Hand-over after the visit to the sports-ground contractor

They look after football pitches and turf farms and want a satellite-guided robotic lawn mower that works without a boundary wire. Mowing crews are hard to find, and most of their grounds have no mains supply. We expect to sell 1,000 a year.

**Work**
- Cut at least 300 mm wide, at any height from 25 to 80 mm, set without tools.
- Mow at 0.7 m/s or more.
- Climb banks of 40 per cent without tipping over backwards.
- Run 5 hours on one battery. Their turf calls for a mean draw of 156 W.
- The groundsman changes the battery on the field, by hand, without tools. They own 10 A chargers for 25.4 V lithium batteries and will keep them.

**Size and mass**
- It travels in a van rack with bays 1,100 mm long, 700 mm wide and 550 mm high.
- Two people lift it in and out: 32 kg at most, battery included.

**Surroundings**
- It stays out in rain and wet clippings: IP44.
- Goalposts, bags and people will be in its way. It must notice a touch and stop. Anyone walking up to it must be able to stop it from above.
- IEC 60335-2-107 applies.

**Money**
Factory cost should stay under 2,500 euros, with tools written off over four years.

**Who makes it**
We are a medium-sized maker of grounds equipment with our own assembly hall, machine shop and welding bay. Around us are the usual suppliers: foundries, sheet-metal and tube shops, plastics and rubber moulders, thermoformers, spring makers, forges, heat treaters, platers, painters and electronics assemblers.

## Design

**What the bank and the battery ask**

I carry 28.5 kg through the sums. On a 40 per cent bank (21.8 degrees) the weight pulls back with 28.5 × 9.81 × 0.371 = 104 N. I allow 8 per cent rolling drag on turf, another 21 N. On wheels of 155 mm radius, shared by two drives, that is 125 × 0.155 / 2 = 9.7 N m each.

Five hours at 156 W is 780 Wh. Seven cells in series suit the 25.4 V chargers. Nine 18650 cells in parallel would give 30.6 Ah, or 778 Wh: a minute short when new, and more as they age. Eight of size 21700, with 5 Ah each, give 40 Ah or 1,016 Wh, which lasts 5 hours until 23 per cent is lost. They add 0.9 kg.

**Two driven wheels, and a fifth that waits**

Four driven wheels would climb best. But two more gearmotors at 1.98 kg and two more large wheels at about 2.4 kg, less the casters they replace, bring the mower to about 37 kg, over the limit of 32. They would also scrub the turf in every turn. So two large wheels drive at the rear and two casters run in front.

That layout can rear up. The centre of mass lies about 98 mm ahead of the axle (an estimate, to be weighed), so weight holds the nose down with 28.5 × 9.81 × 0.098 = 27 N m. The drives can give 2 × 20 = 40 N m if the wheels catch. Moving the 4.7 kg battery 300 mm forward adds only 14 N m. On the bank that still makes no more than (27 + 14) × cos 21.8° = 38 N m, and it takes load off the driven wheels.

A small tail wheel does the job instead. It hangs 25 mm clear on level ground, so it doesn't drag in turns. It touches at about 4 degrees of tilt, and its arm then swings 34 degrees to a solid stop. The sharp foot of a 40 per cent bank asks for that: there the wheel, 328 mm behind the axle, must rise 328 × sin 21.8° = 122 mm, which is 25 + 174 × sin 34°. A swing of 10 degrees would give only 55 mm and lift the driven wheels.

Pushed steadily, the wheel takes up to 40 / 0.328 = 122 N, say 120. The arm is an 8 mm rod of hardened 42CrMo4. On the stop the wheel stands 188 mm behind the pivot, measured along the ground. The moment there is 120 × 0.188 = 22.6 N m and the stress 450 MPa, which is past the yield of S355. But the rod is welded to its pivot there, and on the way to the stop the drives put at least (40 − 27) × 0.4 rad = 5 J into the swing. That the arm survives this blow isn't shown: its thickness, and hardening after welding, must be worked out.

**The drives**

Each wheel has an 80 W brushless gearmotor with a 72:1 planetary gearbox and a spring-applied brake for standing on banks. It gives 10.5 N m rated and 20 peak at 50 rpm, which is 0.81 m/s on a 310 mm tyre.

The gearbox drives a keyed 15 mm axle in two 6002 bearings, 23 mm apart. The tyre's middle is 42 mm outside the outer one. If one wheel carries the whole mower, 280 N, that bearing sees 280 × 65 / 23 = 791 N. A side push of 104 N at the ground, as on a bank, adds 104 × 155 / 23 = 701 N. The sum is about half the static rating of 2.8 kN, and the axle bends at 84 MPa, where 303 steel yields at 190.

**Small blades on one disc**

A rigid bar for a 300 mm cut, 30 × 2 mm in steel, weighs 141 g and stores 36 J at 2,500 rpm. I use ten swinging blades, 35 × 16 × 0.6 mm, on a disc that cuts 350 mm. Each weighs 2.26 g. At the same 2,500 rpm its middle would run at 41.2 m/s and carry 1.9 J, only about 4 per cent under the standard's 2 J, and two per cent more speed would use that up. So the controller holds the disc to 2,300 rpm: 37.9 m/s, or 1.6 J. The motor gives 0.65 N m, which is 157 W at that speed. A spun aluminium shield rides with the disc, its rim always 3 mm below the blades.

**Lifting the cutter, not the mower**

Raising the body on its wheels would mean moving 280 N. The cutter with its motor is about 2.7 kg, or 26 N. It hangs in a moulded cup that slides on two 8 mm rods, 60 mm apart, with a Tr10 × 2 screw in line between them so that the slide doesn't cock. A 3 W gearmotor turns the screw through 3:1 gears at 3.3 mm/s, rated for 150 N. The thread climbs at 4 degrees, under a friction angle of about 6, so it locks itself and needs no brake.

Travel is 90 mm: blades from 19 to 89 mm above ground, and 20 mm higher to park. A bellows closes the floor opening. At the lowest cut its pleats have 20 mm and fold to about 17.

**A dry tub inside a floating shell**

Electronics and motors sit in a tub with a lid. Folded and welded in 2 mm aluminium, about 0.73 m² of wall would weigh 3.9 kg, which the mass limit allows. But every caster tower, rod socket and screw boss would be an extra piece to weld. The cost aim decides for injection moulding in PP-GF30, 3 mm thick, which forms them with the walls, at about 2.5 kg before ribs. The caster towers are reamed afterwards so that the stems stay free.

Twenty screws press the lid onto a 4 mm soft cord. The axle housings have O-rings and lip seals.

The outer shell, in ASA against sun and rain, floats on four rubber posts. Magnets in it move over Hall sensors under the lid, so the joint stays sealed. A touch stops the blades. So does a front wheel that drops 10 mm when the mower is lifted.

**The battery over the axle**

Lying across the rear, the gearmotors leave room above them. The battery stands there, its weight on the driven wheels, and its handle reaches 414 mm, just under the hatch. That leaves no height to spare, so the 56 cells lie in nested rows, 134 mm high; square rows would take 152 mm and foul the case's screws. The hatch opens and leans on the antenna dome, a latch turns a quarter, and the battery lifts out. Its three-pole connector also takes the charger. The pocket drains through the tub.

**Tools only where numbers pay**

Walls, towers and bosses carry draft for moulding. The three small wheels share one set of moulds, and the two halves of the battery case are alike. Brackets and plates are laser cut, since 1,000 or 2,000 a year don't repay a die. Blades run to 10,000 a year before spares, so they are stamped, hardened and ground. Motors, bearings, cells, sensors, connectors and seals are bought.

**Cables**

Looms lie in slotted ribs along the tub. The cutter's cable hangs in a loop that follows the lift. All leads to the upper housing but the main switch's pass through one grommet. Those that end at the navigation board in the nose have enough slack to raise the lid by a hand's width.

**Building and servicing it**

Axle housings and gearmotors go into the tub first, then the tail bracket, lift screw, rods, bellows and cutter carrier. Bridge, casters, boards and looms follow. The upper housing is built onto the lid, plugged in and screwed down. Wheels, disc, tail, battery, hatch and shell come last. Blades change from below, one screw each.

**Check against the brief**

- No boundary wire: a satellite receiver with its antenna and a 4G link are on board; accuracy is to be tested.
- Rack bay of 1,100 × 700 × 550 mm: met. About 1,010 mm long with the tail arm pushed up, 621 wide, 460 high.
- Mass: met on the estimate, 28.5 kg of 32; to be weighed.
- Cut: met, 350 mm wide (300 asked), 19 to 89 mm high (25 to 80 asked), set by motor.
- Speed: met at 24 V, 0.81 m/s against 0.7. At the 21 V of an empty battery it falls to about 0.81 × 21 / 24 = 0.71, to be measured.
- Bank of 40 per cent: straight up, it takes 9.7 of 10.5 N m. That is close, and the drag on turf is a guess, so it is to be measured: above 12 per cent, stronger gearmotors are needed; turns on the bank may draw on the peak. Grip on wet grass and the tail wheel's catch are to be tested. At the sharp foot of such a bank the tail arm's swing of 34 degrees leaves the driven wheels on the ground. The mower can therefore rear to about 44 degrees on the bank before the stop catches it, with its weight still ahead of the tail wheel; the arm must be worked out for that catch too, then tested there.
- Five hours: met, 1,016 / 156 = 6.5 h when new, and 5 hours until the cells have lost 23 per cent.
- Battery change: met, by hand and without tools.
- Chargers: met in voltage and current, about 4 hours at 10 A. A lead that fits the battery's connector isn't in the model yet; which plug their chargers need at its other end is to be asked.
- IP44 and IEC 60335-2-107: to be tested.
- Stop from above: met, by a large button on top, about 65 × 107 mm.
- Stop on touch: to be tested.
- Cost: not costed; before release it must be, against 2,500 euros with the tools spread over 4,000 mowers. Moulded-in bosses, shared wheel moulds, like battery halves and die-free sheet parts serve it.

Weak spots, still open:
- Blade energy stays well under its limit only while the controller holds the disc to 2,300 rpm; the cut at that speed is to be tested. A speed limit that works without the controller is missing and has to be designed.
- The bellows has 3 mm to spare. If it folds thicker, the lowest cut must rise towards 25 mm.
- At the lowest cut the shield runs 16 mm above ground and will meet bumps. A lowest cut of 25 mm would give it 22; whether they want less is to be asked.
- The shell floats only 15 mm, less than the mower needs to stop, so rubber buffers take the rest. Front sonars slow it to 0.5 m/s first, which leaves 3.6 J. What they miss is hit at 0.81 m/s, with 9 J; float and buffers must be sized for that.

design.py (build123d, millimetres) builds the pieces and their assembly, and ends with product, the parts list, where each made piece names the folder of its shop programs. Its other words: bodies: what moves as one, the first standing still; joins: how the copies of a body hold; joints: a tree, each at 0 in the pose drawn; stops: copies that meet at the end of a range; couples: gears, screws, belts and cables; rolls: how it runs on the floor; springs: their two ends; cables: drawn only; order: each copy with the way it comes from, and how far; show: about six seconds of the product at work; along: threaded on before the wire is fixed; slings: cloth or cord fast to two bodies; yearly: how many are made in a year; spec: the ratings, loads, sizes and flows of such a product; drives: what moves each axis; tools: tool points with their payload; unit: two parts of one bought reducer or screw. Part 1 of 4:

FILE: design.py
"""Satellite-guided robotic lawn mower with a trailing fifth wheel. The nose points to -x; the origin is on the ground under the drive axle."""
import math
from functools import cache

from build123d import *


def tan(degrees):
    return math.tan(math.radians(degrees))


def polar(r, degrees):
    return r * math.cos(math.radians(degrees)), r * math.sin(math.radians(degrees))


def both(corners):
    """Corners on the +y side, and their mirror images."""
    return [*corners, *((c[0], -c[1], *c[2:]) for c in reversed(corners) if c[1])]


def box(x0, x1, y0, y1, r=0):
    return [(x0, y0, r), (x1, y0, r), (x1, y1, r), (x0, y1, r)]


ADD, CUT, KEEP = Mode.ADD, Mode.SUBTRACT, Mode.INTERSECT
SIDES = (-1, 1)
WALL = 3
DRAFT = 1
CORNER, TIGHT_CORNER = WALL / 2, 0.5  # inside radii of the mouldings: between walls, and where another piece sits in the corner

# Axes
AXLE_Z = 155
CASTER_X, CASTER_Y, CASTER_TRAIL = -445, 165, 30  # swivel axes
CUTTER_X = -235
CUT_WIDTH, CUT_LOW = 350, 19
SHIELD_Z, SHIELD_LAP = 106, 3  # rim of the parked shield; at every height it reaches 3 below the blades (IEC 60335-2-107)
BLADE_Z = SHIELD_Z + SHIELD_LAP  # parked inside the shield
LIFT = BLADE_Z - CUT_LOW
LID_Z, SEAM_Z, FLOOR_Z = 262, 252, 141

# Shell: each row is a station from nose to tail, with (x, y, z) of skirt top, ledge, shoulder, deck edge and inner deck, then the blend at the shoulder
SKIRT_Z, HALF_WIDTH = 102, 310.5
SHELL_STATIONS = [
    ((-594, 0, 122), (-592, 0, 132), (-574, 0, 229), (-539, 0, 267), (-450, 0, 304), 5),
    ((-591, 80, 122), (-589, 79, 132), (-570, 70, 229), (-535, 60, 267), (-449, 40, 303), 5),
    ((-582, 153, 123), (-580, 151, 132), (-558, 133, 231), (-526, 114, 268), (-444, 75, 301), 5),
    ((-566, 212, 124), (-564, 209, 133), (-539, 185, 234), (-508, 160, 270), (-434, 104, 298), 5),
    ((-537, 258, 127), (-534, 252, 135), (-510, 226, 239), (-482, 195, 274), (-416, 126, 297), 5),
    ((-494, 285, 131), (-492, 274, 140), (-470, 251, 248), (-450, 214, 280), (-392, 140, 299), 5),
    ((-440, 297, 138), (-439, 286, 150), (-420, 263, 258), (-408, 223, 287), (-362, 146, 302), 5),
    ((-375, 303, 145), (-375, 288, 161), (-360, 266, 268), (-354, 227, 296), (-325, 148, 306), 5),
    ((-310, 306, 151), (-310, 290, 165), (-300, 268, 278), (-298, 230, 305), (-282, 148, 311), 5),
    ((-250, 307, 156), (-252, 293, 168), (-250, 269, 287), (-250, 232, 314), (-240, 148, 317), 5),
    ((-205, 307, 162), (-211, 297, 173), (-215, 268, 298), (-210, 235, 321), (-202, 148, 323), 8),
    ((-180, 306, 186), (-185, 302, 193), (-186, 270, 313), (-174, 238, 327), (-168, 148, 330), 25),
    ((-157, 305, 239), (-160, 303, 243), (-155, 278, 326), (-142, 241, 338), (-136, 148, 342), 45),
    ((-116, 304, 288), (-118, 302, 292), (-116, 285, 342), (-106, 243, 350), (-100, 148, 358), 50),
    ((-62, 304, 319), (-63, 302, 323), (-62, 288, 355), (-58, 245, 359), (-56, 148, 371), 50),
    ((0, 304, 330), (0, 302, 334), (0, 288, 360), (-2, 245, 363), (-12, 146, 376), 50),
    ((62, 304, 319), (63, 302, 323), (66, 285, 349), (54, 238, 360), (22, 136, 376), 50),
    ((116, 304, 288), (117, 301, 292), (117, 273, 322), (97, 217, 353), (44, 118, 375), 50),
    ((155, 303, 248), (153, 298, 254), (146, 250, 298), (126, 187, 346), (56, 96, 374), 50),
    ((183, 292, 212), (178, 279, 224), (165, 213, 280), (145, 150, 340), (62, 73, 373), 50),
    ((204, 245, 180), (193, 227, 198), (178, 160, 269), (158, 107, 336), (66, 50, 373), 50),
    ((221, 140, 157), (203, 126, 182), (188, 86, 264), (167, 56, 332), (68, 26, 373), 50),
    ((231, 0, 153), (207, 0, 178), (192, 0, 262), (170, 0, 331), (69, 0, 373), 50),
]
DECK_BLEND = 5
HUMP, HUMP_AT, HUMP_SLOPE = [(50, 108, 8), (104, 122, 25), (124, 50, 120)], (84, 369), 12
ARCH_Z, ARCH_R, ARCH_LIP = 149, 174, 13
SHUT_OFF = 3.5  # lean of the arches' legs, where the halves of the mould shut on each other
REAR_EDGE = [(170, 144), (184, 144), (201, 130), (217, 121), (218, 131), (240, 131)]  # (x, z) of the skirt behind the arch
ARM_SLOT = (24, 152)  # width and top of the slot for the tail arm
OPENING = [(-467, 85, 45), (-412, 168, 90), (84, 168, 110)]  # corners (x, y, radius) round the upper housing
COLLAR_FOOT = ((-467, 277), (84, 338))  # lower edge of the collar in the opening
NOSE_ROWS = [(-608, 125, 102), (-604, 120, 167), (-572, 105, 213)]  # bumper pad: x of its face, half width, z
RIDGE_FOOT = [(-512, 122, 10), (-512, 184, 16), (-440, 217, 120), (-350, 224, 5), (-312, 146, 5)]
RIDGE_AT, RIDGE_SLOPE, RIDGE_HIGH = (-387, 319.5), 14.5, 44
RIDGE_NOSE = [(-522, 256), (-494, 287, 45), (-420, 315)]  # (x, z, radius) of the blend down to the deck
POSTS = [(x, s * 185) for x in (-387, 70) for s in SIDES]
POST_D, POST_HIGH, POST_WELL = 20, 40, 17  # rubber posts
MAGNET_SEAT, BUTTON_MAGNET_SEAT = 10.1, 8.1  # with room for glue
BUMP_MAGNETS = [(-430, s * 172) for s in SIDES]
DECK_SLOTS = (106, 60, 18, 7)  # x, y, length, width

# Side panels: outline and window as (x, z, radius), and the plane of the face
PANEL = [(-380, 156, 4), (-344, 235, 26), (-183, 262, 5), (-218, 182, 30)]
PANEL_WINDOW = [(-353, 173, 1.5), (-336, 210, 7), (-215, 231, 3), (-234, 193, 20)]
PANEL_WALL, PANEL_SEAM = 2.2, [(-282.6, 184), (-283.6, 167)]
PANEL_FRAME = Plane((-300, -299, 200), x_dir=(1, -0.045, 0), z_dir=(-0.045, -1, 0.14))
PANEL_SCREWS = [(-328, 223), (-262, 236), (-362, 168)]

# Upper housing: rows of (z, x of the nose, half width, x of the back); roof rows of (x, z at the edge, z at the crown)
HOUSING_ROWS = [(242, -448.5, 148.5, 62), (325, -438, 142.5, 59), (440, -391, 134, 55)]
HOUSING_FRONT, HOUSING_CORNER = 72, 52
ROOF_ROWS = [(-470, 373, 376), (-390, 388, 392), (-310, 402, 408), (-230, 408, 416), (-150, 411, 420), (-70, 413, 421.5), (10, 415, 422), (90, 401, 406)]
ROOF_EDGE, ROOF_FALL = 112, 0.5
SCOOP = [(-331, 430), (-333, 396, 3), (-375, 384, 10), (-396, 357, 50), (-428, 335, 30), (-480, 328), (-480, 430)]
SCOOP_Y = 76
HATCH_SEAM = [(-106, 440), (-102, 376, 20), (100, 385), (100, 440)]
HINGE_X, HINGE_Z, HINGE_Y, HINGE_PIN = -115, 419, 103, 3
HINGE_LUG, HINGE_ROD, HINGE_HEAD = (HINGE_Y + 0.8, HINGE_Y + 4.8), 220, (5, 1.2)  # faces of a lug; length and head of the rod
HINGE_STRIP = [(-123, 400), (-122.6, 423, 2), (-119, 427, 3), (-106, 424.5, 4), (-90, 400)]
HINGE_FOOT = [(-130, 417), (-108, 410.5), (-85, 410.5)]
LEDGE_Z, HATCH_LIP, HATCH_OPEN = 408, 69, 119.5
CATCH = (42, 0, 392)  # magnet catch
DOME_X, DOME_D, DOME_Z, DOME_TOP, RING_D = -209, 160, 434, 460, 170
DOME_SCREWS = [polar(68, a) for a in range(45, 360, 90)]
GROUND_PLANE = (116, 12, 1.5)  # diameter, bore, sheet
DISH_Z, ANTENNA_SCREWS = 420, [polar(30, a) for a in (60, 180, 300)]
GRILLE_AT, GRILLE_D, GRILLE_SLANT, GRILLE_SLOT = (-150.5, 357), 43, 20, (33, 7)
GRILLE_SLOTS = [(3, -13), (-9.5, -1.5), (21, 4), (5.5, 16.5), (-21.5, 10), (35, -8)]  # along and across the slant
POD_X, POD_Z = -241, 354
POD_BASE = [(17, 58, 3), (32, 52, 5), (37, 40, 5), (20, -3, 12), (10, -14, 12)]
POD_FACE = [(13, 57, 0.6), (15, 55, 0.6), (14.4, 40, 0.6), (12, -4, 8), (6, -11, 8)]
POD_HIGH, POD_LEAN, POD_SCREWS = 16, 12, [(0, 20), (0, 33)]
SONAR_D = 18
WINDOW_Z, WINDOW_SIZE = 356, (42, 46)  # camera window
EYE_Z, EYE_NICHE, EYE_Y = 351, 26, 40  # camera and front sonars look straight ahead out of niches in the leaning nose: height, size of a niche, spacing
BUFFER, BUFFER_Y, BUFFER_Z = (14, 7), 25, 286  # rubber buffers that take a head-on bump after 15 of float
RAIN_AT = (-303, 0)

# Buttons: outline, top at the front and its slope, stems, magnets. STOP stands on four stems: a press at any edge moves both magnets 1.6 or more, and 1.3 trips it
STOP = dict(outline=both([(-377, 20, 90), (-368, 54, 10), (-311, 54, 3)]), top=(-377, 405), stems=[(x, s * 40) for x in (-361, -321) for s in SIDES], magnets=[(-344, s * 10) for s in SIDES])
START = dict(outline=box(-402, -381, -38, 38, 5), top=(-402, 395), stems=[(-391.5, s * 28) for s in SIDES], magnets=[(-391.5, 0)])
BUTTON_SLOPE, BUTTON_FLOOR, BUTTON_TRAVEL, BUTTON_SPRING = 10, 378, 5, 13.5
BUTTON_STEM, BUTTON_COIL = 8, (12, 0.8, 19.5)  # spring: outside, wire, free length
BUTTON_BOARD = (-400, -318, 17, 371.2)  # x from, x to, half width, z
BUTTON_BOARD_SCREWS = [(-364, 0), (-325, 0)]
DRIP_WALL = (1, 1.5, 366)  # round the button board, against what drains past the stems: gap, thickness, lower edge
SWITCH_AT, SWITCH_D, SWITCH_SEAT, SWITCH_TRAVEL = (39, -38, 384), 16, 6, 2.5  # main switch under the hatch: place, thread, thickness of its seat, stroke
HOUSING_SCREWS = [(x, s * y) for x, y in ((-456, 45), (-340, 157), (-170, 157), (-40, 157)) for s in SIDES] + [(71, 0)]

# Battery
BATTERY_X, BATTERY_SIZE, BATTERY_Z, BATTERY_OUT = -23, (84, 196, 182), 204, 200
BATTERY_HANDLE, BATTERY_GRIP = (60, 28, 18), (45, 1, 20)  # half width, height, thickness; slot: half width, from, to
BATTERY_SCREWS = (86, 77)
CELLS, CELL_PITCH = (8, 7), 21.7  # cells in a row, and rows; the rows nest, which keeps the block low
CELL_ROW = CELL_PITCH * math.sin(math.radians(60))
CELL_BLOCK = (CELL_ROW * (CELLS[1] - 1) + CELL_PITCH, CELL_PITCH * (CELLS[0] + 0.5))  # height and width
SOCKET, BLADE_POLES = (20, 44, 14), (-10, -3, 10)  # minus, thermistor, plus; the uneven pitch keys the pack
PLUG_Z, PLUG_BODY, PLUG_GASKET = BATTERY_Z - 11, (8, 18), (12, 22, 3)  # face of the flange; half sizes of the body; half sizes and thickness of the foam
COAMING_Z, POCKET_COLLAR = 387, 8
SUMP_Z, PEDESTAL, PACK_RESTS = BATTERY_Z - 6, (17, 39), (-70, 70)  # the pocket's floor lies below pack and plug: its height, half sizes of the plug's pedestal, ribs that carry the pack
PACK_GUIDES = [(SUMP_Z - 1, 0.1), (BATTERY_Z + 28, 0.4), (BATTERY_Z + 42, 2.4)]  # (z, play) of the ribs that centre the pack before its socket meets the blades
DRAIN_AT, DRAIN_D, DRAIN_SEAL = (-55, 0), 6, (12, 22, 6)  # the pocket drains down a standpipe through the tub; the foam ring between them is squeezed by a quarter
LATCH_AT, LATCH, LATCH_TURN, LATCH_SPRING = (32, 38, 387.5), (26, 20, 3), 90, 2  # turn button over the pack: place; nose, width, sheet; turn; fitted height of its spring

# Chassis
TUB = both([(-480, 205, 55), (136, 205, 70)])
TUB_DRAFT, TROUGH_R, SEAL_CORD = 0.75, 47, 4
LID_SCREWS = [(x, s * 217) for x in range(-410, 61, 94) for s in SIDES] + [(x, s * y) for x in (-492, 148) for y in (42, 125) for s in SIDES]
LID_EAR = (12, 6.5, 7, 2.2)  # half width, reach past the screw, half spacing and thickness of its two gussets
GRIPS, GRIP = [(-476, 0), *((131, s * 85) for s in SIDES)], (50, 12, 1)  # finger ledges under the tub, by which the mower is carried: places; half length, depth, radius at the root
HOOD, HOOD_Z = box(-360, -136, -98, 98, 20), 328
GROMMET = (-388, 22, 50)  # x, length, width
GROMMET_HOLES = {"left front sonar": (-6, -18), "rain": (-6, -9), "camera": (-6, 0), "modem": (-6, 9), "right front sonar": (-6, 18), "left sonar": (6, -18), "speaker": (6, -9), "stop": (6, 0), "antenna": (6, 9), "right sonar": (6, 18)}
LID_DRAINS = [(x, s * 148) for x in (-260, -105) for s in SIDES]
SIDE_RIBS = (-380, -190)
COMBS, COMB_SLOTS, LOOM_Z, CUTTER_FORK = (-280, -100), (136, 150, 165, 179), 203, (-150, -34, 222)
MOTOR_CABLE, SWITCH_GROMMET = 8, (42, -62)
VENT_AT, SPEAKER_AT, SPEAKER_EARS = (-105, 110), (-105, -112), 26
SHELL_STOPS, SHELL_STOP = [(128, s * 84) for s in SIDES], (66, 32, 26, 2)  # length, width, height, sheet
SHELL_STOP_SCREWS = [(-24, 0), (-8, 0)]
FLOOR_PLATE = (-352, -118, 200, 10, 2)  # x from, x to, half width, flange, sheet
GUARD_POSTS, GUARD_POST_HIGH = [(x, s * 186) for x in (-330, -151) for s in SIDES], 35
EDGE_BREAK = 0.3  # on the cut edges of floor plate and shield, which the hand meets from below
GUARD_POST_HOLE = 5.2  # the posts stand up to 413 apart in a moulding, whose shrinkage scatters
STRAP_Y, STRAP_SCREWS, STRAP_END, STRAP_Z, STRAP = 85, 47.5, 53.5, 170, (16, 1.5)
STRAP_PAD = (14, 3)  # diameter and thickness; squeezed by a fifth

# Drive, measured outward from the middle along the axle
PAD_Y, FLANGE_D, FLANGE_HIGH, SPIGOT_D, SPIGOT_HIGH = 204.5, 86, 8, 60, 8
GEARBOX_Y = PAD_Y - SPIGOT_HIGH
GEARBOX_D, MOTOR_D, GEARMOTOR_ROWS = 56, 57, (70, 145, 170)  # ends of gearbox, motor and brake
GEARBOX_SCREWS = [polar(24, a) for a in range(0, 360, 90)]
FLANGE_SCREWS = [polar(36, a) for a in range(45, 360, 90)]
FLANGE_O_RING, O_RING_CORD, O_RING_DEEP, BONDED_SEAL = 80, 2, 1.5, 1  # the flange O-ring's bore; cord and groove of every O-ring; thickness of the bonded seals
CLAMP_RING = (84, SPIGOT_D + 1, 8)  # outside, clear of the trough's rounded corner; bore; sheet
AXLE_D, AXLE_IN, AXLE_LONG, AXLE_COLLAR = 15, 20, 109, (32, 46)
AXLE_KEYS, AXLE_KEY = (11, 76), (16, 5)
AXLE_HOUSING_LONG, HUB_LONG, HUB_D, HUB_FLANGE = 44, 45, 23, (56, 14, 21)  # flange: diameter, from, to
HUB_Y = GEARBOX_Y + AXLE_HOUSING_LONG + 1
HUB_SCREWS = [polar(17.2, a) for a in range(45, 360, 90)]
RIM_WEB, RIM_SLEEVE = 4, (4.2, 5.6, 7.5, 0.8)  # steel sleeves take the screws' clamp and drive the rim: bore, outside, flange and its thickness
DISC_D, DISC_THICK, DISC_RING = 150, 3, 63.5
SPOKES, WINDOW_ANGLE = 5, 87
DISC_HOLES = [polar(r, WINDOW_ANGLE - 1 + a + 72 * k) for k in range(SPOKES) for r, a in ((59.5, 0), (70, -10), (70, 10))]
WHEEL_Y, WHEEL_WIDE = HUB_Y + 4, 50
RIM_R, RIM_INNER, RIM_FACE = 126, 107, 45
RIM_SEAT, RIM_PARTING, TYRE_BORE = RIM_R + 0.4, 20, 124.5  # the seat is crowned at the parting; the tyre is stretched 1.4% onto it
RIM_KEYS, RIM_KEY = 12, (20, 3, 3)  # lugs in pockets of the tyre hold it both ways and drive it: length, height, thickness
RIM_WINDOW, SPOKE_BLEND = [(10, -15, 23.5), (146, -49), (131, 56)], 2
TYRE_R, LUGS, LUG = 147, 18, (13, 6)  # lugs in each row; their width at foot and tip
FAR_WHEEL_TURN = 6

# Small wheels and casters
SMALL_R, SMALL_FACE, SMALL_SEAT, SMALL_HALF, SMALL_WALL = 50, 46, 42, 18, 2.2
SMALL_SCREWS = [polar(25, a) for a in range(0, 360, 90)]
GATE_FLAT = 15.5  # on the hub cap's edge, so that the stub of its gate stays clear of the wheel
SMALL_BEARINGS = (-5, 3)  # faces of the shoulder between the bearings
SEAT_GRIP = 0.2  # interference of the ISO 15 bearings in their moulded seats
STEM_D, STEM_BEND, TOWER_Z, TOWER_D = 10, 15, 182, 24
STEM_BUSH = (16, 10, 20, 2)  # outside, length under the flange, flange and its thickness
BUSH_GRIP = 0.08  # interference of the stem bushes in their towers, which are reamed H7 in line so that the stems stay free to drop
TOWER_RIB = (7, 1.8, TOWER_Z - 12)  # half spacing, thickness and top of the ribs that brace a tower against kerbs
CASTER_DROP = 10  # a front wheel that leaves the ground drops so far, and its magnet leaves the lift sensor
STEM_RING_Z = TOWER_Z + STEM_BUSH[3] + CASTER_DROP
STEM_TOP, DROP_SENSOR_Z = STEM_RING_Z + 4, STEM_RING_Z + 15
FRONT_STEM = [(0, 0, STEM_TOP), (0, 0, 114), (0, 42, 114), (CASTER_TRAIL, 42, SMALL_R), (CASTER_TRAIL, -14, SMALL_R)]

# Tail
TAIL_D, TAIL_BEND, TAIL_PIVOT, TAIL_SWING = 8, 12, (154, 166), 34  # the swing keeps the driven wheels down at the foot of a 40% bank
TAIL_X, TAIL_SLEEVE, TAIL_SLEEVE_Z, TAIL_TURN = 298, (15, 19), 141, -8
TAIL_ARM = [(TAIL_PIVOT[0], 0, 189.3), (TAIL_PIVOT[0], 0, 112), (199, 0, 72), (246, 0, 148), (TAIL_X - 6.3, 0, 148)]  # its upper end swings from the stop pin to the bracket's back
TAIL_WHEEL_Z = 75
TAIL_STEM = [(0, 0, 186), (0, 0, 124), (0, -35, 124), (30, -35, TAIL_WHEEL_Z), (30, 14, TAIL_WHEEL_Z)]
PIVOT_D, PIVOT_LONG = 14, 39.6
BRACKET = (45, 2.5, -19, 50)  # width, sheet, from and to above the pivot
BRACKET_CHEEK = [(-9, -19), (16, -9, 12), (16, 24, 6), (4, 50, 4), (-9, 50)]
BRACKET_SCREWS, STOP_PIN = [(z, s * 8.5) for z in (-12, 41) for s in SIDES], (7.8, 18, 8)
BACKING_SHEET, TAIL_GASKET = 6, 1  # the gasket is squeezed by a fifth
TAIL_SPRING = dict(wire=2, r=9.5, coils=4, pitch=2.5, legs=(30, 44), hook=12, preload=25)  # it only returns the arm; the bracket takes the wheel's load

# Cutter and lift, parked at the top of the lift
BLADES, BLADE, BLADE_EYE, CUTTER_RPM = 10, (35, 16, 0.6), 7, 2300  # the controller holds this speed: a blade weighs 2.3 g and carries 1.6 J, under the 2 J of IEC 60335-2-107
BLADE_PIVOT = CUT_WIDTH / 2 - BLADE[0] + BLADE_EYE
CUTTER_DISC_R, CUTTER_DISC_Z, CUTTER_HUB_Z = BLADE_PIVOT + 10, BLADE_Z + 2, 117
CUTTER_SCREWS = [polar(17, a) for a in range(45, 360, 90)]
CUTTER_HUB = (46, 7, 22, 11)  # flange diameter and height, boss diameter and height
SHIELD_R, SHIELD_SHEET = CUT_WIDTH / 2 + 5, 1.5
CUP_Z, CUP_TOP, CUP_D, CUP_FLANGE_R, WELL_D = 129, 270, 96, 64, 114
CUFF_SEAT = 8  # height of the rings on tub and cup that take the bellows' cuffs; the pleats fold up between them
BELLOWS = (6, 108, 126, 1)  # pleats, inside, outside, fabric; folded flat, they clear the cup and the fins of the rods' sockets
CUTTER_MOTOR, CUTTER_MOTOR_SCREWS = (80, 78), [polar(31, a) for a in range(0, 360, 90)]
LEAD_SCREW_AT, LEAD = (-82, 0), 2
NUT_SCREWS = [(LEAD_SCREW_AT[0], s * 13) for s in SIDES]
GUIDES, PILLARS, ROD_D = [(LEAD_SCREW_AT[0], s * 30) for s in SIDES], [(0, s * 80) for s in SIDES], 8  # the screw lifts in line with the guides, so the slide can't lock itself
GUIDE_Z, GUIDE_BUSH, MOTOR_O_RING = 242, (10, 12), 72  # lower end of the guide tubes; outside and length of their bushes; bore of the O-ring under the motor
BRIDGE_Z, BRIDGE_THICK = 292, 3
CUP_COLLAR, CUP_RIB = (CUP_D + 3, BRIDGE_Z - 2), (4.5, 2.4, -30)  # two ribs from each guide tube to a collar on the cup take a push on the shield: its diameter and top; their half spacing, thickness and end
BRIDGE = both([(-120, 48, 8), (-14, 90, 10), (12, 90, 8)])
GEAR_MODULE, GEAR_TEETH, PINION_TEETH, GEAR_Z, GEAR_WIDE = 1, 60, 20, 299, 7
LIFT_MOTOR_AT = tuple(a + b for a, b in zip(LEAD_SCREW_AT, polar(GEAR_MODULE * (GEAR_TEETH + PINION_TEETH) / 2, 126)))
LIFT_MOTOR_SCREWS = [(LIFT_MOTOR_AT[0] + s * 8.5, LIFT_MOTOR_AT[1]) for s in SIDES]
HOME_AT = (-30, -50)

# Boards: middle and underside, size, screws, and each socket's place and kind
POWER_BOARD, POWER_SIZE = (88, 0, 165), (72, 320)
POWER_SCREWS = [(x, y) for x in (-30, 30) for y in (-153, -52, 52, 153)]
POWER_SOCKETS = {"battery": (-27, 22, "Power plug"), "left": (-27, -118, "Motor plug"), "cutter": (-27, -20, "Motor plug"), "right": (-27, 118, "Motor plug"),
                 "link": (30, -130, "Six-way plug"), "lift": (30, 76, "Six-way plug"), "stop": (29, 100, "Sealed plug"), "switch": (30, -14, "Two-way plug"),
                 "left bump": (30, -86, "Four-way plug"), "home": (30, -68, "Four-way plug"), "right bump": (30, 122, "Four-way plug"), "pack": (-22, 2, "Four-way plug"),
                 "left drop": (30, -112, "Four-way plug"), "right drop": (30, 139, "Four-way plug")}
NAV_BOARD, NAV_SIZE = (-416, 0, 156), (108, 160)
NAV_SCREWS = [(x, y) for x in (-48, 48) for y in (-74, 74)] + [(34, 0)]
# Sockets that are alike have the same supply pins: link, camera and speaker each have a pin count of their own
NAV_SOCKETS = {"left sonar": (47, -58, "Four-way plug"), "speaker": (47, -42.5, "Two-way plug"), "link": (47, -19, "Six-way plug"), "antenna": (47, 18, "Coax plug"), "modem": (47, 38, "Coax plug"), "right sonar": (47, 58, "Four-way plug"),
               "left front sonar": (22, -62, "Four-way plug"), "camera": (22, -1.25, "Five-way plug"), "rain": (22, 34, "Four-way plug"), "right front sonar": (22, 62, "Four-way plug")}
HALL_SIZE, HALL_SCREWS, HALL_SOCKET, HALL_GAP = (20, 46), [(0, s * 19) for s in SIDES], (5.5, 0), 7
BUTTON_SOCKET = (-378, 0)
BOARD_THICK = 1.6
SOCKET_HOLES = {"Power plug": [(0, s * 3.6, 4.5) for s in SIDES], "Coax plug": [(0, 0, 1.5), *((s * 2.54, t * 2.54, 1.7) for s in SIDES for t in SIDES)]}  # XT60 and SMA
PLUGS = {"Power plug": (8.2, 16, 24), "Motor plug": (9.6, 22, 21), "Six-way plug": (5.8, 17.4, 10), "Four-way plug": (5.8, 12.4, 10), "Coax plug": (7, 7, 18),
         "Five-way plug": (5.8, 14.9, 10), "Two-way plug": (5.8, 7.4, 10), "Sealed plug": (10, 12, 22)}


def peg(d, root, tip, mode=ADD, draft=DRAFT):
    """A moulded post or cored hole along z at the current locations: d across at its tip, wider at its root."""
    wide = d + 2 * abs(tip - root) * tan(draft)
    with Locations((0, 0, (root + tip) / 2)):
        Cone(*((wide / 2, d / 2) if root < tip else (d / 2, wide / 2)), abs(tip - root), mode=mode)


def rod(d, z0, z1, mode=ADD):
    """A cylinder along z at the current locations."""
    with Locations((0, 0, (z0 + z1) / 2)):
        Cylinder(d / 2, abs(z1 - z0), mode=mode)


def block(x0, x1, y0, y1, z0, z1, mode=ADD):
    with Locations(((x0 + x1) / 2, (y0 + y1) / 2, (z0 + z1) / 2)):
        Box(abs(x1 - x0), abs(y1 - y0), abs(z1 - z0), mode=mode)


def rounded(corners, grow=0):
    """A face from corners (x, y) or (x, y, radius), grown outward by grow."""
    spots = [Vector(c[0], c[1]) for c in corners]
    hand = math.copysign(1, sum(a.cross(b).Z for a, b in zip(spots, spots[1:] + spots[:1])))
    arcs = []
    for k, c in enumerate(corners):
        back, on = (spots[k] - spots[k - 1]).normalized(), (spots[(k + 1) % len(spots)] - spots[k]).normalized()
        a, b = (Vector(v.Y, -v.X) * hand for v in (back, on))
        at = spots[k] + (a + b) * (grow / (1 + a.dot(b)))
        if len(c) < 3 or not c[2]:
            arcs.append([at])
            continue
        r = max(c[2] + grow * math.copysign(1, back.cross(on).Z * hand), 0.4)
        half = math.acos(back.dot(on)) / 2
        arcs.append([at - back * (r * math.tan(half)), at + (on - back).normalized() * (r / math.cos(half) - r), at + on * (r * math.tan(half))])
    edges = []
    for arc, following in zip(arcs, arcs[1:] + arcs[:1]):
        edges += [Edge.make_three_point_arc(*arc)] if len(arc) > 1 else []
        edges.append(Edge.make_line(arc[-1], following[0]))
    return Face(Wire(edges))


def tapered(corners, root, tip, grow=0, draft=DRAFT, plane=Plane.XY):
    """A drafted prism: the outline, grown by grow, at its tip, and wider at its root."""
    ends = [(root, grow + abs(tip - root) * tan(draft)), (tip, grow)]
    return Solid.make_loft([(plane.offset(z) * rounded(corners, g)).outer_wire() for z, g in ends], ruled=True)


def prism(corners, z0, z1, plane=Plane.XY, grow=0):
    return Solid.extrude(plane.offset(z0) * rounded(corners, grow), plane.z_dir * (z1 - z0))


def turned(profile, mode=ADD):
    """Revolves corners (r, z) or (r, z, radius) about z."""
    revolve(Plane.XZ * rounded(profile), Axis.Z, mode=mode)


def rib(a, b, root, tip, thick=1.6):
    """A drafted rib from a to b in plan."""
    a, b = Vector(a), Vector(b)
    side = Vector(0, 0, 1).cross(b - a).normalized() * (thick / 2)
    return tapered([tuple(p)[:2] for p in (a - side, b - side, b + side, a + side)], root, tip, draft=0.6)


def inside_corners(part, least=40, looking=0):
    """The edges at which two faces of a part meet in a hollow and turn by least degrees or more; looking: 1 for those that open upward only, -1 downward."""
    normals, corners = {}, ShapeList()
    for face in part.faces():
        for edge in face.edges():
            normal = face.normal_at(edge @ 0.5)
            other = normals.setdefault(edge, normal)
            if normal.get_angle(other) > least and normal.cross(other).dot(edge % 0.5) < 0 and (normal + other).Z * looking >= 0:
                corners.append(edge)
    return corners


def square_edges(part):
    """The edges at which two faces of a part meet at a right angle."""
    normals, square = {}, ShapeList()
    for face in part.faces():
        for edge in face.edges():
            normal = face.normal_at(edge @ 0.5)
            if normal.get_angle(normals.setdefault(edge, normal)) > 80:
                square.append(edge)
    return square


def level(z):
    """Picks the edges that lie at the height z."""
    return lambda edge: all(abs((edge @ t).Z - z) < 0.01 for t in (0, 0.5, 1))


def longer(length):
    """Picks the edges that run along a wall, and leaves those at ribs and steps."""
    return lambda edge: edge.length > length


def hoop(points):
    """A closed, symmetric curve through the points of its +y half."""
    halves = [[Vector(p.X, s * p.Y, p.Z) for p in points] for s in SIDES]
    return Wire([Edge.make_spline(h, [Vector(0, h[1].Y, 0), Vector(0, -h[-2].Y, 0)], parameters=list(range(len(h))), scale=False) for h in halves])


def inset(rings, wall):
    """The rings of a skin, moved inward by wall; the first and last stay level."""
    out = []
    for k, ring in enumerate(rings):
        row = []
        for j, p in enumerate(ring):
            along = ring[j + 1] - ring[j - 1] if 0 < j < len(ring) - 1 else Vector(0, -1 if j else 1, 0)
            ways = [p - rings[k - 1][j] if k else rings[1][j] - p, rings[k + 1][j] - p if k < len(rings) - 1 else p - rings[k - 1][j]]
            a, b = (along.cross(w).normalized() for w in ways)
            move = (a + b) * (wall / (1 + a.dot(b)))
            row.append(p + (move if 0 < k < len(rings) - 1 else Vector(move.X, move.Y, 0)))
        out.append(row)
    return out


def skin(rings, blends):
    """A solid through rings from the bottom up: ruled between them, creased at each, or blended where blends gives sizes."""
    last = hoop(rings[0])
    faces, size = [Face(last)], lambda k: blends.get(k, [0] * len(rings[0]))
    for k in range(1, len(rings)):
        hoops = [hoop(rings[k])]
        if k in blends:
            legs = [[p + (q - p).normalized() * min(r, 0.85 * (q - p).length * r / (r + s)) for p, q, r, s in zip(rings[k], rings[n], size(k), size(n))] for n in (k - 1, k + 1)]
            hoops = [hoop(legs[0]), hoop([(a + p * 2 + b) / 4 for a, p, b in zip(legs[0], rings[k], legs[1])]), hoop(legs[1])]
            faces += Shell.make_loft(hoops).faces()
        waist = [hoop([(a + b) / 2 for a, b in zip(*rings[:2])])] if k == 1 else []
        faces += Shell.make_loft([last, *waist, hoops[0]], ruled=not waist).faces()
        last = hoops[-1]
    return Solid(Shell([*faces, Face(last)])).fix()


@cache
def shell_skin(wall=0):
    """The sculpted body of the shell, wall inside its outer face, running on below the skirt."""
    skirt, ledge, shoulder, edge, inner = ([Vector(row[k]) for row in SHELL_STATIONS] for k in range(5))
    foot = []
    for j, p in enumerate(skirt):
        along = skirt[j + 1] - skirt[j - 1] if 0 < j < len(skirt) - 1 else Vector(0, -1 if j else 1, 0)
        out = Vector(-along.Y, along.X, 0).normalized() * (p.Z - SKIRT_Z + 20) * tan(9 - 2 * j if j < 4 else 1.2)
        foot.append(Vector(p.X, p.Y, SKIRT_Z - 20 - wall) + out)
    cap = [Vector(-190 + 0.8 * (p.X + 190), 0.7 * p.Y, 390 - wall) for p in inner]
    rings = [foot, skirt, ledge, shoulder, edge, inner, cap]
    return skin(inset(rings, wall) if wall else rings, {3: [row[5] for row in SHELL_STATIONS], 4: [DECK_BLEND] * len(edge)})


def arch(r):
    """The side outline of a wheel arch, with drafted legs."""
    x, z = polar(r, SHUT_OFF)
    low = SKIRT_Z - 40
    flare = x + (ARCH_Z + z - low) * tan(SHUT_OFF)
    spots = [(-flare, low), (flare, low), (x, ARCH_Z + z), (0, ARCH_Z + r), (-x, ARCH_Z + z)]
    return Face(Wire([Edge.make_line(*spots[:2]), Edge.make_line(*spots[1:3]), Edge.make_three_point_arc(*spots[2:]), Edge.make_line(spots[4], spots[0])]))


def across(face, half=400):
    """A side outline (x, z), extruded across the whole width."""
    return Solid.extrude(Plane.XZ.offset(-half) * face, (0, -2 * half, 0))


def ridge_top():
    return Plane((RIDGE_AT[0], 0, RIDGE_AT[1]), x_dir=(1, 0, tan(RIDGE_SLOPE)), z_dir=(-tan(RIDGE_SLOPE), 0, 1))


def ridge(wall):
    """The raised ridge over the +y front post."""
    outline = [(x - RIDGE_AT[0], y, r + 16) for x, y, r in RIDGE_FOOT]
    rows = [(-RIDGE_HIGH - wall, 1 - wall), (-6 - wall / 2, -10 - wall), (-wall, -18 - wall / 2)]
    body = Solid.make_loft([(ridge_top().offset(z) * rounded(outline, g)).outer_wire() for z, g in rows], ruled=True)
    return body & across(rounded([*RIDGE_NOSE, (-250, 380), (-250, 200), (RIDGE_NOSE[0][0], 200)], -wall))


def nose(wall):
    rows = [(NOSE_ROWS[0][0] - 1, NOSE_ROWS[0][1] + 1, SKIRT_Z - 15 - wall), *NOSE_ROWS[1:]]
    outlines = [Plane.XY.offset(z - wall * (0 < k)) * rounded(both([(x, 30, 300), (x + 9, y, 5), (x + 55, y + 22)]), -wall) for k, (x, y, z) in enumerate(rows)]
    return Solid.make_loft([f.outer_wire() for f in outlines], ruled=True)


def hump(wall):
    """The raised deck behind the opening."""
    top = Plane((HUMP_AT[0], 0, HUMP_AT[1]), x_dir=(1, 0, -tan(HUMP_SLOPE)), z_dir=(tan(HUMP_SLOPE), 0, 1))
    outline = [(x - HUMP_AT[0], y, r) for x, y, r in both(HUMP)]
    rows = [(-34 - wall, 26 - wall), (-3 - wall * 0.7, 7 - wall * 0.7), (-wall, -wall / 3)]
    return Solid.make_loft([(top.offset(z) * rounded(outline, g)).outer_wire() for z, g in rows], ruled=True)


def collar(grow, drop):
    """The opening for the upper housing, grown by grow, down to drop under the collar's lower edge."""
    (x0, z0), (x1, z1) = COLLAR_FOOT
    slope = (z1 - z0) / (x1 - x0)
    return tapered(both(OPENING), 420, LID_Z - 10, grow - 1).cut(across(rounded([(x0 - 50, z0 - 50 * slope - drop), (x1 + 50, z1 + 50 * slope - drop), (x1 + 50, 200), (x0 - 50, 200)])))


@cache
def shell_form(wall=0):
    """The shell as a full body, wall inside its outer face."""
    with BuildPart() as lips:
        add(across(arch(ARCH_R + ARCH_LIP - wall)))
        add(prism(both([(SKIRT_Z - 18 - wall, HALF_WIDTH + 18 * tan(DRAFT) - wall), (SKIRT_Z + 300, HALF_WIDTH - 300 * tan(DRAFT) - wall)]), -300, 300, Plane((0, 0, 0), x_dir=(0, 0, 1), z_dir=(-1, 0, 0))), mode=KEEP)
    with BuildPart() as form:
        add([shell_skin(wall), lips.part, nose(wall), hump(wall), ridge(wall), ridge(wall).mirror(Plane.XZ)])
        add(collar(wall, 0 if wall else 5), mode=CUT)
        with Locations(*POSTS):
            peg(POST_WELL + 2 * wall, 400, LID_Z + POST_HIGH + WALL - wall, CUT)
    return form.part


def shell_trim(rise=0):
    """All that lies below the shell's lower edge."""
    edge = [(-700, SKIRT_Z), (REAR_EDGE[0][0] - 1, SKIRT_Z), *REAR_EDGE, (330, REAR_EDGE[-1][1])]
    with BuildPart() as trim:
        add(across(rounded([*((x, z + rise) for x, z in edge), (330, 0), (-700, 0)])))
        add(across(arch(ARCH_R + rise)).cut(across(arch(2 * ARCH_R), TUB[0][1] + 10)))
        add(tapered(box(190, 330, -ARM_SLOT[0] / 2, ARM_SLOT[0] / 2), SKIRT_Z, ARM_SLOT[1] + rise, rise, 5))
    return trim.part


@cache
def panel_seats():
    """Where the left side panel's screws bear on the inside of the shell: planes that face the screws' heads."""
    seats = []
    for x, z in PANEL_SCREWS:
        start = PANEL_FRAME.intersect(Axis((x, 0, z), (0, -1, 0)))
        hits = shell_skin(WALL).find_intersection_points(Axis(start, -PANEL_FRAME.z_dir))
        seats.append(Plane(min((p for p, n in hits), key=lambda p: (p - start).length), z_dir=-PANEL_FRAME.z_dir))
    return seats


def mirrored(plane):
    flip = lambda v: Vector(v.X, -v.Y, v.Z)
    return Plane(flip(plane.origin), z_dir=flip(plane.z_dir))


def deck_slots():
    x, y, long, wide = DECK_SLOTS
    return [tapered(box(x - long / 2, x + long / 2, s * y - wide / 2, s * y + wide / 2, 3), 380, 352, draft=2) for s in SIDES]


@cache
def moulded_shell():
    with BuildPart() as posts:  # magnet holders of the bump sensors
        with Locations(*BUMP_MAGNETS):
            peg(14, 330, LID_Z + 4)
        split(bisect_by=ridge_top().offset(-1.5), keep=Keep.BOTTOM)
    with BuildPart() as shell:
        add(shell_form())
        feet = inside_corners(shell.part, 45, looking=1).filter_by(GeomType.BSPLINE)  # of the arches' lips, the ridges and the raised deck
        fillet(feet.filter_by_position(Axis.X, NOSE_ROWS[-1][0] + 20, ARCH_R + ARCH_LIP), WALL / 3)
        add([shell_form(WALL), shell_trim()], mode=CUT)
        corners = inside_corners(shell.part, 60, looking=-1).filter_by(longer(30)).filter_by_position(Axis.X, NOSE_ROWS[0][0], ARCH_R + ARCH_LIP)  # behind the collar, the wells and the arches' lips
        fillet(corners + inside_corners(shell.part).filter_by(level(LID_Z + POST_HIGH + WALL)), CORNER)
        fillet(inside_corners(shell.part, 38, looking=-1).filter_by(longer(60)), CORNER)  # behind the skirt's step and the raised deck
        add(posts.part)
        with BuildPart(mode=CUT):
            with Locations(*BUMP_MAGNETS):
                rod(MAGNET_SEAT, LID_Z, LID_Z + 9)
                peg(8, LID_Z + 8, LID_Z + 42, draft=0.6)
            with Locations(*POSTS):
                rod(6.6, LID_Z + POST_HIGH - 1, LID_Z + POST_HIGH + WALL + 1)
            add(deck_slots())
    return shell.part


@cache
def make_shell():
    with BuildPart() as shell:
        add(moulded_shell())
        with Locations(*panel_seats(), *map(mirrored, panel_seats())):
            rod(3.4, -WALL - 1, 1, CUT)
    return shell.part


SIDE_LEAN = (HOUSING_ROWS[1][2] - HOUSING_ROWS[2][2]) / (HOUSING_ROWS[2][0] - HOUSING_ROWS[1][0])
NOSE_LEAN = (HOUSING_ROWS[2][1] - HOUSING_ROWS[1][1]) / (HOUSING_ROWS[2][0] - HOUSING_ROWS[1][0])
POD_FRAMES = [Plane((POD_X, s * (HOUSING_ROWS[1][2] - SIDE_LEAN * (POD_Z - HOUSING_ROWS[1][0])), POD_Z), x_dir=(-s, 0, 0), z_dir=(0, s, SIDE_LEAN)) for s in SIDES]
WINDOW_FRAME = Plane((HOUSING_ROWS[1][1] + NOSE_LEAN * (WINDOW_Z - HOUSING_ROWS[1][0]), 0, WINDOW_Z), x_dir=(0, -1, 0), z_dir=(-1, 0, NOSE_LEAN))
EYE_X = HOUSING_ROWS[1][1] + NOSE_LEAN * (EYE_Z + EYE_NICHE / 2 - HOUSING_ROWS[1][0])
EYES = [Plane((EYE_X, y, EYE_Z), x_dir=(0, -1, 0), z_dir=(-1, 0, tan(DRAFT))).location for y in (-EYE_Y, 0, EYE_Y)]
FOOT_LEAN = (HOUSING_ROWS[1][1] - HOUSING_ROWS[0][1]) / (HOUSING_ROWS[1][0] - HOUSING_ROWS[0][0])
BUFFERS = [Plane((HOUSING_ROWS[0][1] + FOOT_LEAN * (BUFFER_Z - HOUSING_ROWS[0][0]), s * BUFFER_Y, BUFFER_Z), z_dir=(1, 0, -FOOT_LEAN)).location for s in SIDES]
BATTERY_BAY = box(BATTERY_X - BATTERY_SIZE[0] / 2, BATTERY_X + BATTERY_SIZE[0] / 2, -BATTERY_SIZE[1] / 2, BATTERY_SIZE[1] / 2, 3)


def housing_plan(front, half, back):
    return both([(front, HOUSING_FRONT, 35), (front + HOUSING_CORNER, half, 80), (back, half, 85)])


@cache
def roof(wall=0):
    """All that lies under the crowned roof and its two chamfers."""
    sections = []
    for x, edge, crown in ROOF_ROWS:
        y, z, out = ROOF_EDGE - wall / 5, edge - wall, 60
        spots = [(x, -y - out, 200), (x, y + out, 200), (x, y + out, z - out * ROOF_FALL), (x, y, z), (x, 0, crown - wall), (x, -y, z), (x, -y - out, z - out * ROOF_FALL)]
        sections.append(Wire([*(Edge.make_line(*spots[k:k + 2]) for k in (0, 1, 2)), Edge.make_three_point_arc(*spots[3:6]), Edge.make_line(*spots[5:]), Edge.make_line(spots[6], spots[0])]))
    return Solid.make_loft(sections)


def scoop(wall):
    """The hollow in the +y front corner."""
    side = prism([(SCOOP_Y + 3 - wall, 300), (200, 300), (200, 450), (SCOOP_Y - 15 - wall, 450)], -500, -300, Plane.YZ)
    return across(rounded(SCOOP, wall)) & side


@cache
def housing_body(wall=0):
    with BuildPart() as body:
        loft([Plane.XY.offset(z) * rounded(housing_plan(*row), -wall) for z, *row in HOUSING_ROWS], ruled=True)
        add(roof(wall), mode=KEEP)
    return body.part


@cache
def housing_form(wall=0):
    """The upper housing as a full body, wall inside its outer face."""
    with BuildPart() as form:
        add(housing_body(wall))
        add([scoop(wall), scoop(wall).mirror(Plane.XZ), across(rounded(HATCH_SEAM, wall))], mode=CUT)
        add(tapered(box(HINGE_X - 9.5, -90, -HINGE_Y - 9, HINGE_Y + 9, 2), 440, LEDGE_Z - wall, wall), mode=CUT)
        add(tapered(box(DOME_X, HINGE_X, -40, 40), 440, LEDGE_Z - wall, wall), mode=CUT)
        with Locations((DOME_X, 0)):
            peg(RING_D + 1.5 + 2 * wall, 440, LEDGE_Z - wall, CUT)
        for button in (STOP, START):
            add(tapered(button["outline"], 430, BUTTON_FLOOR - wall, 0.4 + wall), mode=CUT)
        half = EYE_NICHE / 2
        for eye in EYES:
            y = eye.position.Y
            add(tapered(box(EYE_X - 30, EYE_X - (half + wall) * tan(DRAFT), y - half, y + half, 2), EYE_Z + 2 * half, EYE_Z - half - wall, wall), mode=CUT)
    return form.part


def grille():
    """The diamond slots of a side grille."""
    long, wide = (v / 2 for v in GRILLE_SLOT)
    with BuildSketch(Plane.XZ) as slots:
        with Locations(Location(GRILLE_AT, GRILLE_SLANT)):
            with Locations(*GRILLE_SLOTS):
                add(rounded(both([(-long, 0.6), (0, wide), (long, 0.6)])[::-1]))
            Circle(GRILLE_D / 2, mode=KEEP)
    return slots.sketch


def housing_pins(s):
    """All that the slide on side s forms: grille, sensor and screw holes."""
    with BuildPart() as pins:
        extrude(grille().moved(Location((0, s * 130, 0))), amount=45, dir=(0, s, 0))
        for (u, v), d in [((0, 0), SONAR_D + 3), *((spot, 3.6) for spot in POD_SCREWS)]:
            with Locations(Plane((POD_X + u, s * 130, POD_Z + v), z_dir=(0, s, 0))):
                peg(d, 45, 0)
    return pins.part


@cache
def moulded_housing():
    z, *row = HOUSING_ROWS[0]
    with BuildPart() as housing:
        add(housing_form())
        add(tapered(housing_plan(*row), LID_Z, LID_Z + WALL, 3))
        for x, y in HOUSING_SCREWS:  # feet
            add(tapered(box(x - 10, x + 10, y - 10, y + 10, 5), LID_Z, LID_Z + WALL))
        add(tapered(BATTERY_BAY, 376, COAMING_Z, 6))  # coaming
        corners = inside_corners(housing.part, 50, looking=1)
        fillet(corners.filter_by(level(LID_Z + WALL)) + corners.filter_by_position(Axis.X, HATCH_SEAM[1][0], BATTERY_BAY[1][0] + 10), CORNER)
        corners = inside_corners(housing.part, 50, looking=1)
        fillet(corners.filter_by(level(BUTTON_FLOOR)) + corners.filter_by(level(LEDGE_Z)).filter_by_position(Axis.X, DOME_X - RING_D, DOME_X), TIGHT_CORNER)
        for s in SIDES:  # hinge lugs
            add(tapered(box(HINGE_X - 7, HINGE_X + 5, *(s * y for y in HINGE_LUG), 1), LEDGE_Z - 1, HINGE_Z + 4.5))
        with Locations(CATCH[:2]):
            peg(14, 381, CATCH[2])
        x, y, top = LATCH_AT
        side = LATCH[1] / 2 + 0.85
        add([rib(a, b, 380, top + LATCH[2]) for a, b in (((x - 9, y - side), (x - 3, y - side)), ((x + side, y + 3), (x + side, y + 11)))])  # stops of the latch
        with Locations(SWITCH_AT[:2]):
            peg(SWITCH_D + 5, 380, SWITCH_AT[2])
        add(housing_form(WALL), mode=CUT)
        block(-500, 100, -200, 200, 200, LID_Z, CUT)
        add(tapered(BATTERY_BAY, CATCH[2], 360, 2.9), mode=CUT)
        for low, high, radius in ((LID_Z, LEDGE_Z - 2, CORNER), (LEDGE_Z - 2, DOME_Z, CORNER / 2)):  # the steps round the dome are low
            fillet(inside_corners(housing.part, 50, looking=-1).filter_by(longer(40)).filter_by_position(Axis.Z, low, high), radius)
        with Locations(SWITCH_AT[:2]):
            peg(SWITCH_D + 4.6, 381, SWITCH_AT[2] - SWITCH_SEAT)
            peg(SWITCH_D + 0.2, 376, SWITCH_AT[2], CUT, 0.5)
        gap, thick, low = DRIP_WALL
        board = box(*BUTTON_BOARD[:2], -BUTTON_BOARD[2], BUTTON_BOARD[2], 3)
        add(tapered(board, BUTTON_FLOOR - 1, low, gap + thick).cut(tapered(board, low - 1, BUTTON_FLOOR, gap - 0.2)))
        with Locations((x, y)):
            peg(15, 380, top)
            peg(13, 380, top - 13)
            rod(7, top - 11.3, top, CUT)
        with Locations(CATCH[:2]):
            peg(8, 370, CATCH[2] - 5.5, CUT)
            rod(MAGNET_SEAT, CATCH[2] - 3, CATCH[2], CUT)
        with Locations(*BUTTON_BOARD_SCREWS):
            peg(6.4, BUTTON_FLOOR - 1, BUTTON_BOARD[3] + 1.6)
            peg(6.4, BUTTON_FLOOR - 1, BUTTON_BOARD[3] + 11.3)
            peg(2.25, BUTTON_BOARD[3], BUTTON_BOARD[3] + 10.1, CUT, 0.6)
        with Locations(*STOP["stems"], *START["stems"]):
            rod(BUTTON_STEM + 0.8, BUTTON_FLOOR - 5, BUTTON_FLOOR + 1, CUT)
        with Locations(*HOUSING_SCREWS):
            rod(4.6, LID_Z - 1, LID_Z + WALL + 1, CUT)
        with Locations((DOME_X, 0)):
            rod(24, LEDGE_Z - 5, LEDGE_Z + 1, CUT)
            with Locations(*DOME_SCREWS):
                rod(4, LEDGE_Z - 5, LEDGE_Z + 1, CUT)
        with Locations(RAIN_AT):
            peg(12.4, 420, LEDGE_Z, CUT)
            rod(8, 400, 420, CUT)
        add([housing_pins(s) for s in SIDES], mode=CUT)
    return housing.part


HINGES = [Plane((HINGE_X, s * HINGE_Y, HINGE_Z), z_dir=(0, s, 0)).location for s in SIDES]

HOUSING_HOLES = [*((hinge * Pos(0, 0, 5), HINGE_PIN + 0.1, 6) for hinge in HINGES), *((eye, d, 4) for eye, d in zip(EYES, (SONAR_D, 14, SONAR_D)))]  # place, diameter, depth


@cache
def make_upper_housing():
    with BuildPart() as housing:
        add(moulded_housing())
        for place, d, deep in HOUSING_HOLES:
            with Locations(place):
                rod(d, -deep, 1, CUT)
    return housing.part


def hinge_strip(wall):
    ends = [(HINGE_Y + 0.3 - wall, 395), (HINGE_Y - 0.3 - wall, 430)]
    return across(rounded(HINGE_STRIP, -wall)) & prism([*ends, *((-y, z) for y, z in reversed(ends))], -130, -80, Plane.YZ)


@cache
def make_hatch():
    half, back, front = HOUSING_ROWS[2][2] + 3, HOUSING_ROWS[2][3] + 2, HATCH_SEAM[1][0]
    plan = lambda x, y, r: both([(-140, y), (x, y, r)])
    with BuildPart() as skirt:
        add(tapered(plan(back, half - 0.6, 85), 425, 370, -0.6, 0.6))
        for y in range(-112, 113, 14):  # gussets under the lip
            x = back - 85 + math.sqrt(85 ** 2 - max(abs(y) - half + 85, 0) ** 2)
            add(across(rounded([(x - 6, 386), (x - 1.5, 386), (x + 10, 408), (x + 10.3, 425), (x - 6, 425)])) & rib((x - 8, y), (x + 12, y), 426, 385, 1.3))
        add(tapered(plan(back, half - 0.6, 85), 360, 426, -3.9, 0.6), mode=CUT)
        with Locations(CATCH[:2]):
            peg(13.5, 425, CATCH[2])
    with BuildPart() as room:
        add(roof(WALL))
        add(skirt.part, mode=CUT)
        add(hinge_strip(2.5))
    with BuildPart() as hatch:
        add(roof())
        add(tapered(plan(HATCH_LIP, half + 0.4, 95), 430, 370, -0.4), mode=KEEP)
        add(across(rounded(HATCH_SEAM, -1)), mode=KEEP)
        add(hinge_strip(0) & across(rounded([*HINGE_FOOT, (-85, 440), (-130, 440)])))
        add(room.part, mode=CUT)
        for least, radius in ((110, CORNER / 2), (60, CORNER)):  # the roof on the skirt: under the narrow eaves, then inside
            fillet(inside_corners(hatch.part, least, looking=-1).filter_by(longer(40)), radius)
        fillet(inside_corners(hatch.part, 50, looking=1).filter_by(longer(40)), CORNER)  # the hinge strip on the roof
        with Locations(CATCH[:2]):
            rod(MAGNET_SEAT, CATCH[2], CATCH[2] + 3, CUT)
            peg(8, CATCH[2], 415.5, CUT)
        with Locations(*HINGES):
            rod(HINGE_PIN + 0.3, -4, 1, CUT)
    return hatch.part


@cache
def make_hinge_rod():
    with BuildPart() as pin:
        turned([(0, 0), (HINGE_HEAD[0] / 2, 0), (HINGE_HEAD[0] / 2, HINGE_HEAD[1]), (HINGE_PIN / 2, HINGE_HEAD[1]), (HINGE_PIN / 2, HINGE_ROD - 0.3), (HINGE_PIN / 2 - 0.3, HINGE_ROD), (0, HINGE_ROD)])
    return pin.part


LATCH_OUTLINE = both([(-LATCH[0], LATCH[1] / 2, 4), (LATCH[1] / 2, LATCH[1] / 2, LATCH[1] / 2 - 0.5)])


@cache
def make_battery_latch():
    with BuildPart() as latch:
        add(prism(LATCH_OUTLINE, 0, LATCH[2]))
        rod(8.2, -1, 5, CUT)
    return latch.part


def dome_form(wall=0):
    r, top = DOME_D / 2 - wall, DOME_TOP - DOME_Z - wall
    with BuildPart() as form:
        with BuildSketch(Plane.XZ):
            with BuildLine():
                Polyline((0, top), (0, -wall), (r + 0.1, -wall), (r - 0.1, top - 18.5 + wall / 4))
                TangentArc((0, top), (r - 0.1, top - 18.5 + wall / 4), tangent=(1, 0))
            make_face()
            fillet(vertices().group_by(Axis.Y)[1], 7 - wall)
        revolve(axis=Axis.Z)
    return form.part


@cache
def make_dome():
    with BuildPart() as room:
        add(dome_form(2.5))
        with Locations(*DOME_SCREWS):
            peg(7, 25, 0, CUT)
    with BuildPart() as dome:
        add(dome_form())
        add(room.part, mode=CUT)
        with Locations(*DOME_SCREWS):
            peg(2.7, 0, 9.8, CUT, 0.6)
    return dome.part


RING_PROFILE = [(RING_D / 2, 0), (DOME_D / 2 + 1.8, DOME_Z - LEDGE_Z, 1.2), (61, DOME_Z - LEDGE_Z, 2), (60, DISH_Z - LEDGE_Z, 1), (0, DISH_Z - LEDGE_Z)]


@cache
def make_dome_ring():
    high, dish = DOME_Z - LEDGE_Z, DISH_Z - LEDGE_Z
    with BuildPart() as ring:
        turned([*RING_PROFILE, (0, dish - 2.5), (62.5, dish - 2.5, 2), (63.4, high - WALL, CORNER), (DOME_D / 2 - 0.6, high - WALL, CORNER), (RING_D / 2 - 2.6, 0)])
        turned([(77.2, high - 1.5), (79.8, high - 1.5), (79.9, high), (77.1, high)], CUT)  # O-ring groove
        with Locations(*DOME_SCREWS):
            peg(7.6, high - 1, 0)
            peg(4, -1, high, CUT, 0.6)
        rod(12, 0, high, CUT)
        with Locations(*ANTENNA_SCREWS):
            rod(3.4, 0, dish + 1, CUT)
    return ring.part


def button_form(button, wall=0):
    x, z = button["top"]
    with BuildPart() as form:
        add(tapered(button["outline"], BUTTON_FLOOR + BUTTON_TRAVEL - wall, 430, -wall - 0.9))
        split(bisect_by=Plane((x, 0, z - wall), z_dir=(-tan(BUTTON_SLOPE), 0, 1)), keep=Keep.BOTTOM)
        fillet(faces().sort_by(Axis.Z)[-1].edges(), 0.3 if wall else 1.6)
    return form.part


def button_cap(button):
    low, (x0, z0) = BUTTON_FLOOR + BUTTON_TRAVEL, button["top"]
    with BuildPart() as posts:
        with Locations(*button["stems"]):
            peg(BUTTON_STEM, 425, BUTTON_FLOOR - WALL - 3, draft=0.6)
        add([rib((x, y - 6.5), (x, y + 6.5), 425, BUTTON_FLOOR + BUTTON_SPRING, 1.2) for x, y in button["stems"]])  # spring seats
        with Locations(*button["magnets"]):
            peg(BUTTON_MAGNET_SEAT + 3, 425, low + 0.5)
        split(bisect_by=Plane((x0, 0, z0 - 1), z_dir=(-tan(BUTTON_SLOPE), 0, 1)), keep=Keep.BOTTOM)
    with BuildPart() as cap:
        add(button_form(button))
        add(button_form(button, 2), mode=CUT)
        add(posts.part)
        for x, y in button["stems"] + button["magnets"]:
            with Locations((x, y)):
                peg(4.4 if (x, y) in button["stems"] else 6.4, BUTTON_FLOOR - 7, z0 + (x - x0) * tan(BUTTON_SLOPE) - 2.4, CUT, 0.6)
        with Locations(*button["magnets"]):
            rod(BUTTON_MAGNET_SEAT, low, low + 3.5, CUT)
    return cap.part


@cache
def make_stop_button():
    return button_cap(STOP)


@cache
def make_start_button():
    return button_cap(START)


def pod_form(wall=0):
    face = Plane((0, 0, POD_HIGH - wall), x_dir=(1, 0, 0), z_dir=(0, tan(POD_LEAN), 1))
    rows = [Plane.XY.offset(-45 - wall) * rounded(upright(POD_BASE), 0.6 - wall), Plane.XY.offset(1.6 - wall) * rounded(upright(POD_BASE), -wall), face * rounded(upright(POD_FACE), -wall / 2)]
    return Solid.make_loft([f.outer_wire() for f in rows], ruled=True)


def upright(corners):
    """Corners on the +x side, and their mirror images."""
    return [*corners, *((-c[0], *c[1:]) for c in reversed(corners))]


def pod_seat():
    """The housing's side, as the pod meets it."""
    return prism([(-40, 0), (43, 0), (57.2, -24), (70, -24), (70, -70), (-40, -70)], -60, 60, Plane.YZ)


@cache
def make_sensor_pod():
    with BuildPart() as room:
        add(pod_form(2.2))
        peg(SONAR_D + 4.2, 20, 0, CUT)
        with Locations(*POD_SCREWS):
            peg(6.4, 20, 0, CUT)
    with BuildPart() as pod:
        add(pod_form())
        peg(SONAR_D + 5, 10, POD_HIGH + 3)
        add([room.part, pod_seat()], mode=CUT)
        peg(SONAR_D - 0.2, POD_HIGH + 4, -1, CUT, 0.6)
        with Locations(*POD_SCREWS):
            peg(2.25, 0, 7.1, CUT, 0.6)
    return pod.part


@cache
def make_camera_window():
    with BuildPart() as window:
        add(prism(box(-WINDOW_SIZE[0] / 2, WINDOW_SIZE[0] / 2, -WINDOW_SIZE[1] / 2, WINDOW_SIZE[1] / 2, 8), 0, 1.5))
    return window.part


def on_panel(corners):
    """Side outlines (x, z), laid on the panel's face."""
    hit = lambda x, z: PANEL_FRAME.to_local_coords(PANEL_FRAME.intersect(Axis((x, 0, z), (0, -1, 0))))
    return [(*tuple(hit(*c[:2]))[:2], *c[2:]) for c in corners]


@cache
def make_side_panel_left():
    outline, window, deep = on_panel(PANEL), on_panel(PANEL_WINDOW), -36
    with BuildPart() as room:
        add(tapered(outline, deep - 1, -PANEL_WALL, -PANEL_WALL - 0.2, 0.6))
        add(tapered(window, 0, deep - 2, PANEL_WALL - 0.2, 0.6), mode=CUT)
        with Locations(*on_panel(PANEL_SCREWS)):
            peg(6, 0, deep - 2, CUT, 0.6)
    with BuildPart() as panel:
        add(tapered(outline, 0, deep, -0.38, 0.6))
        add(tapered(window, deep - 1, 1, 0, 0.6), mode=CUT)
        fillet(faces().sort_by(Axis.Z)[-1].edges(), 0.8)
        add(room.part, mode=CUT)
        fillet(inside_corners(panel.part).filter_by(level(-PANEL_WALL)), PANEL_WALL / 2)
        add(rib(*on_panel(PANEL_SEAM), 1, -0.3, 1), mode=CUT)
        with Locations(*on_panel(PANEL_SCREWS)):
            peg(2.2, deep, -PANEL_WALL, CUT, 0.5)
        add(shell_skin().moved(PANEL_FRAME.location.inverse()), mode=CUT)
    return panel.part


@cache
def make_side_panel_right():
    with BuildPart() as panel:
        add(mirror(make_side_panel_left(), Plane.YZ, mode=Mode.PRIVATE))
    return panel.part


def shifted(spots, by):
    return [(x + by[0], y + by[1]) for x, y in spots]


def shifted_box(middle, half, r=0):
    return box(middle[0] - half[0], middle[0] + half[0], middle[1] - half[1], middle[1] + half[1], r)


def on_cutter(spots):
    return shifted(spots, (CUTTER_X, 0))


def tub_grow(z):
    return -(SEAM_Z - z) * tan(TUB_DRAFT)


AXLES = [Plane((0, 0, AXLE_Z), x_dir=(-s, 0, 0), z_dir=(0, s, 0)).location for s in SIDES]
BRACKET_BACK = TUB[1][0] + tub_grow(TAIL_PIVOT[1]) - TAIL_PIVOT[0]
TAIL_FRAME = Location((TAIL_PIVOT[0], 0, TAIL_PIVOT[1]), (0, TUB_DRAFT, 0))
TAIL_WALL = TAIL_FRAME * Plane((BRACKET_BACK, 0, 0), x_dir=(0, 0, 1), z_dir=(1, 0, 0)).location
CASTERS = [(CASTER_X, s * CASTER_Y) for s in SIDES]
FLOOR_TOP = FLOOR_Z + WALL
WELL_TOP = FLOOR_TOP + CUFF_SEAT
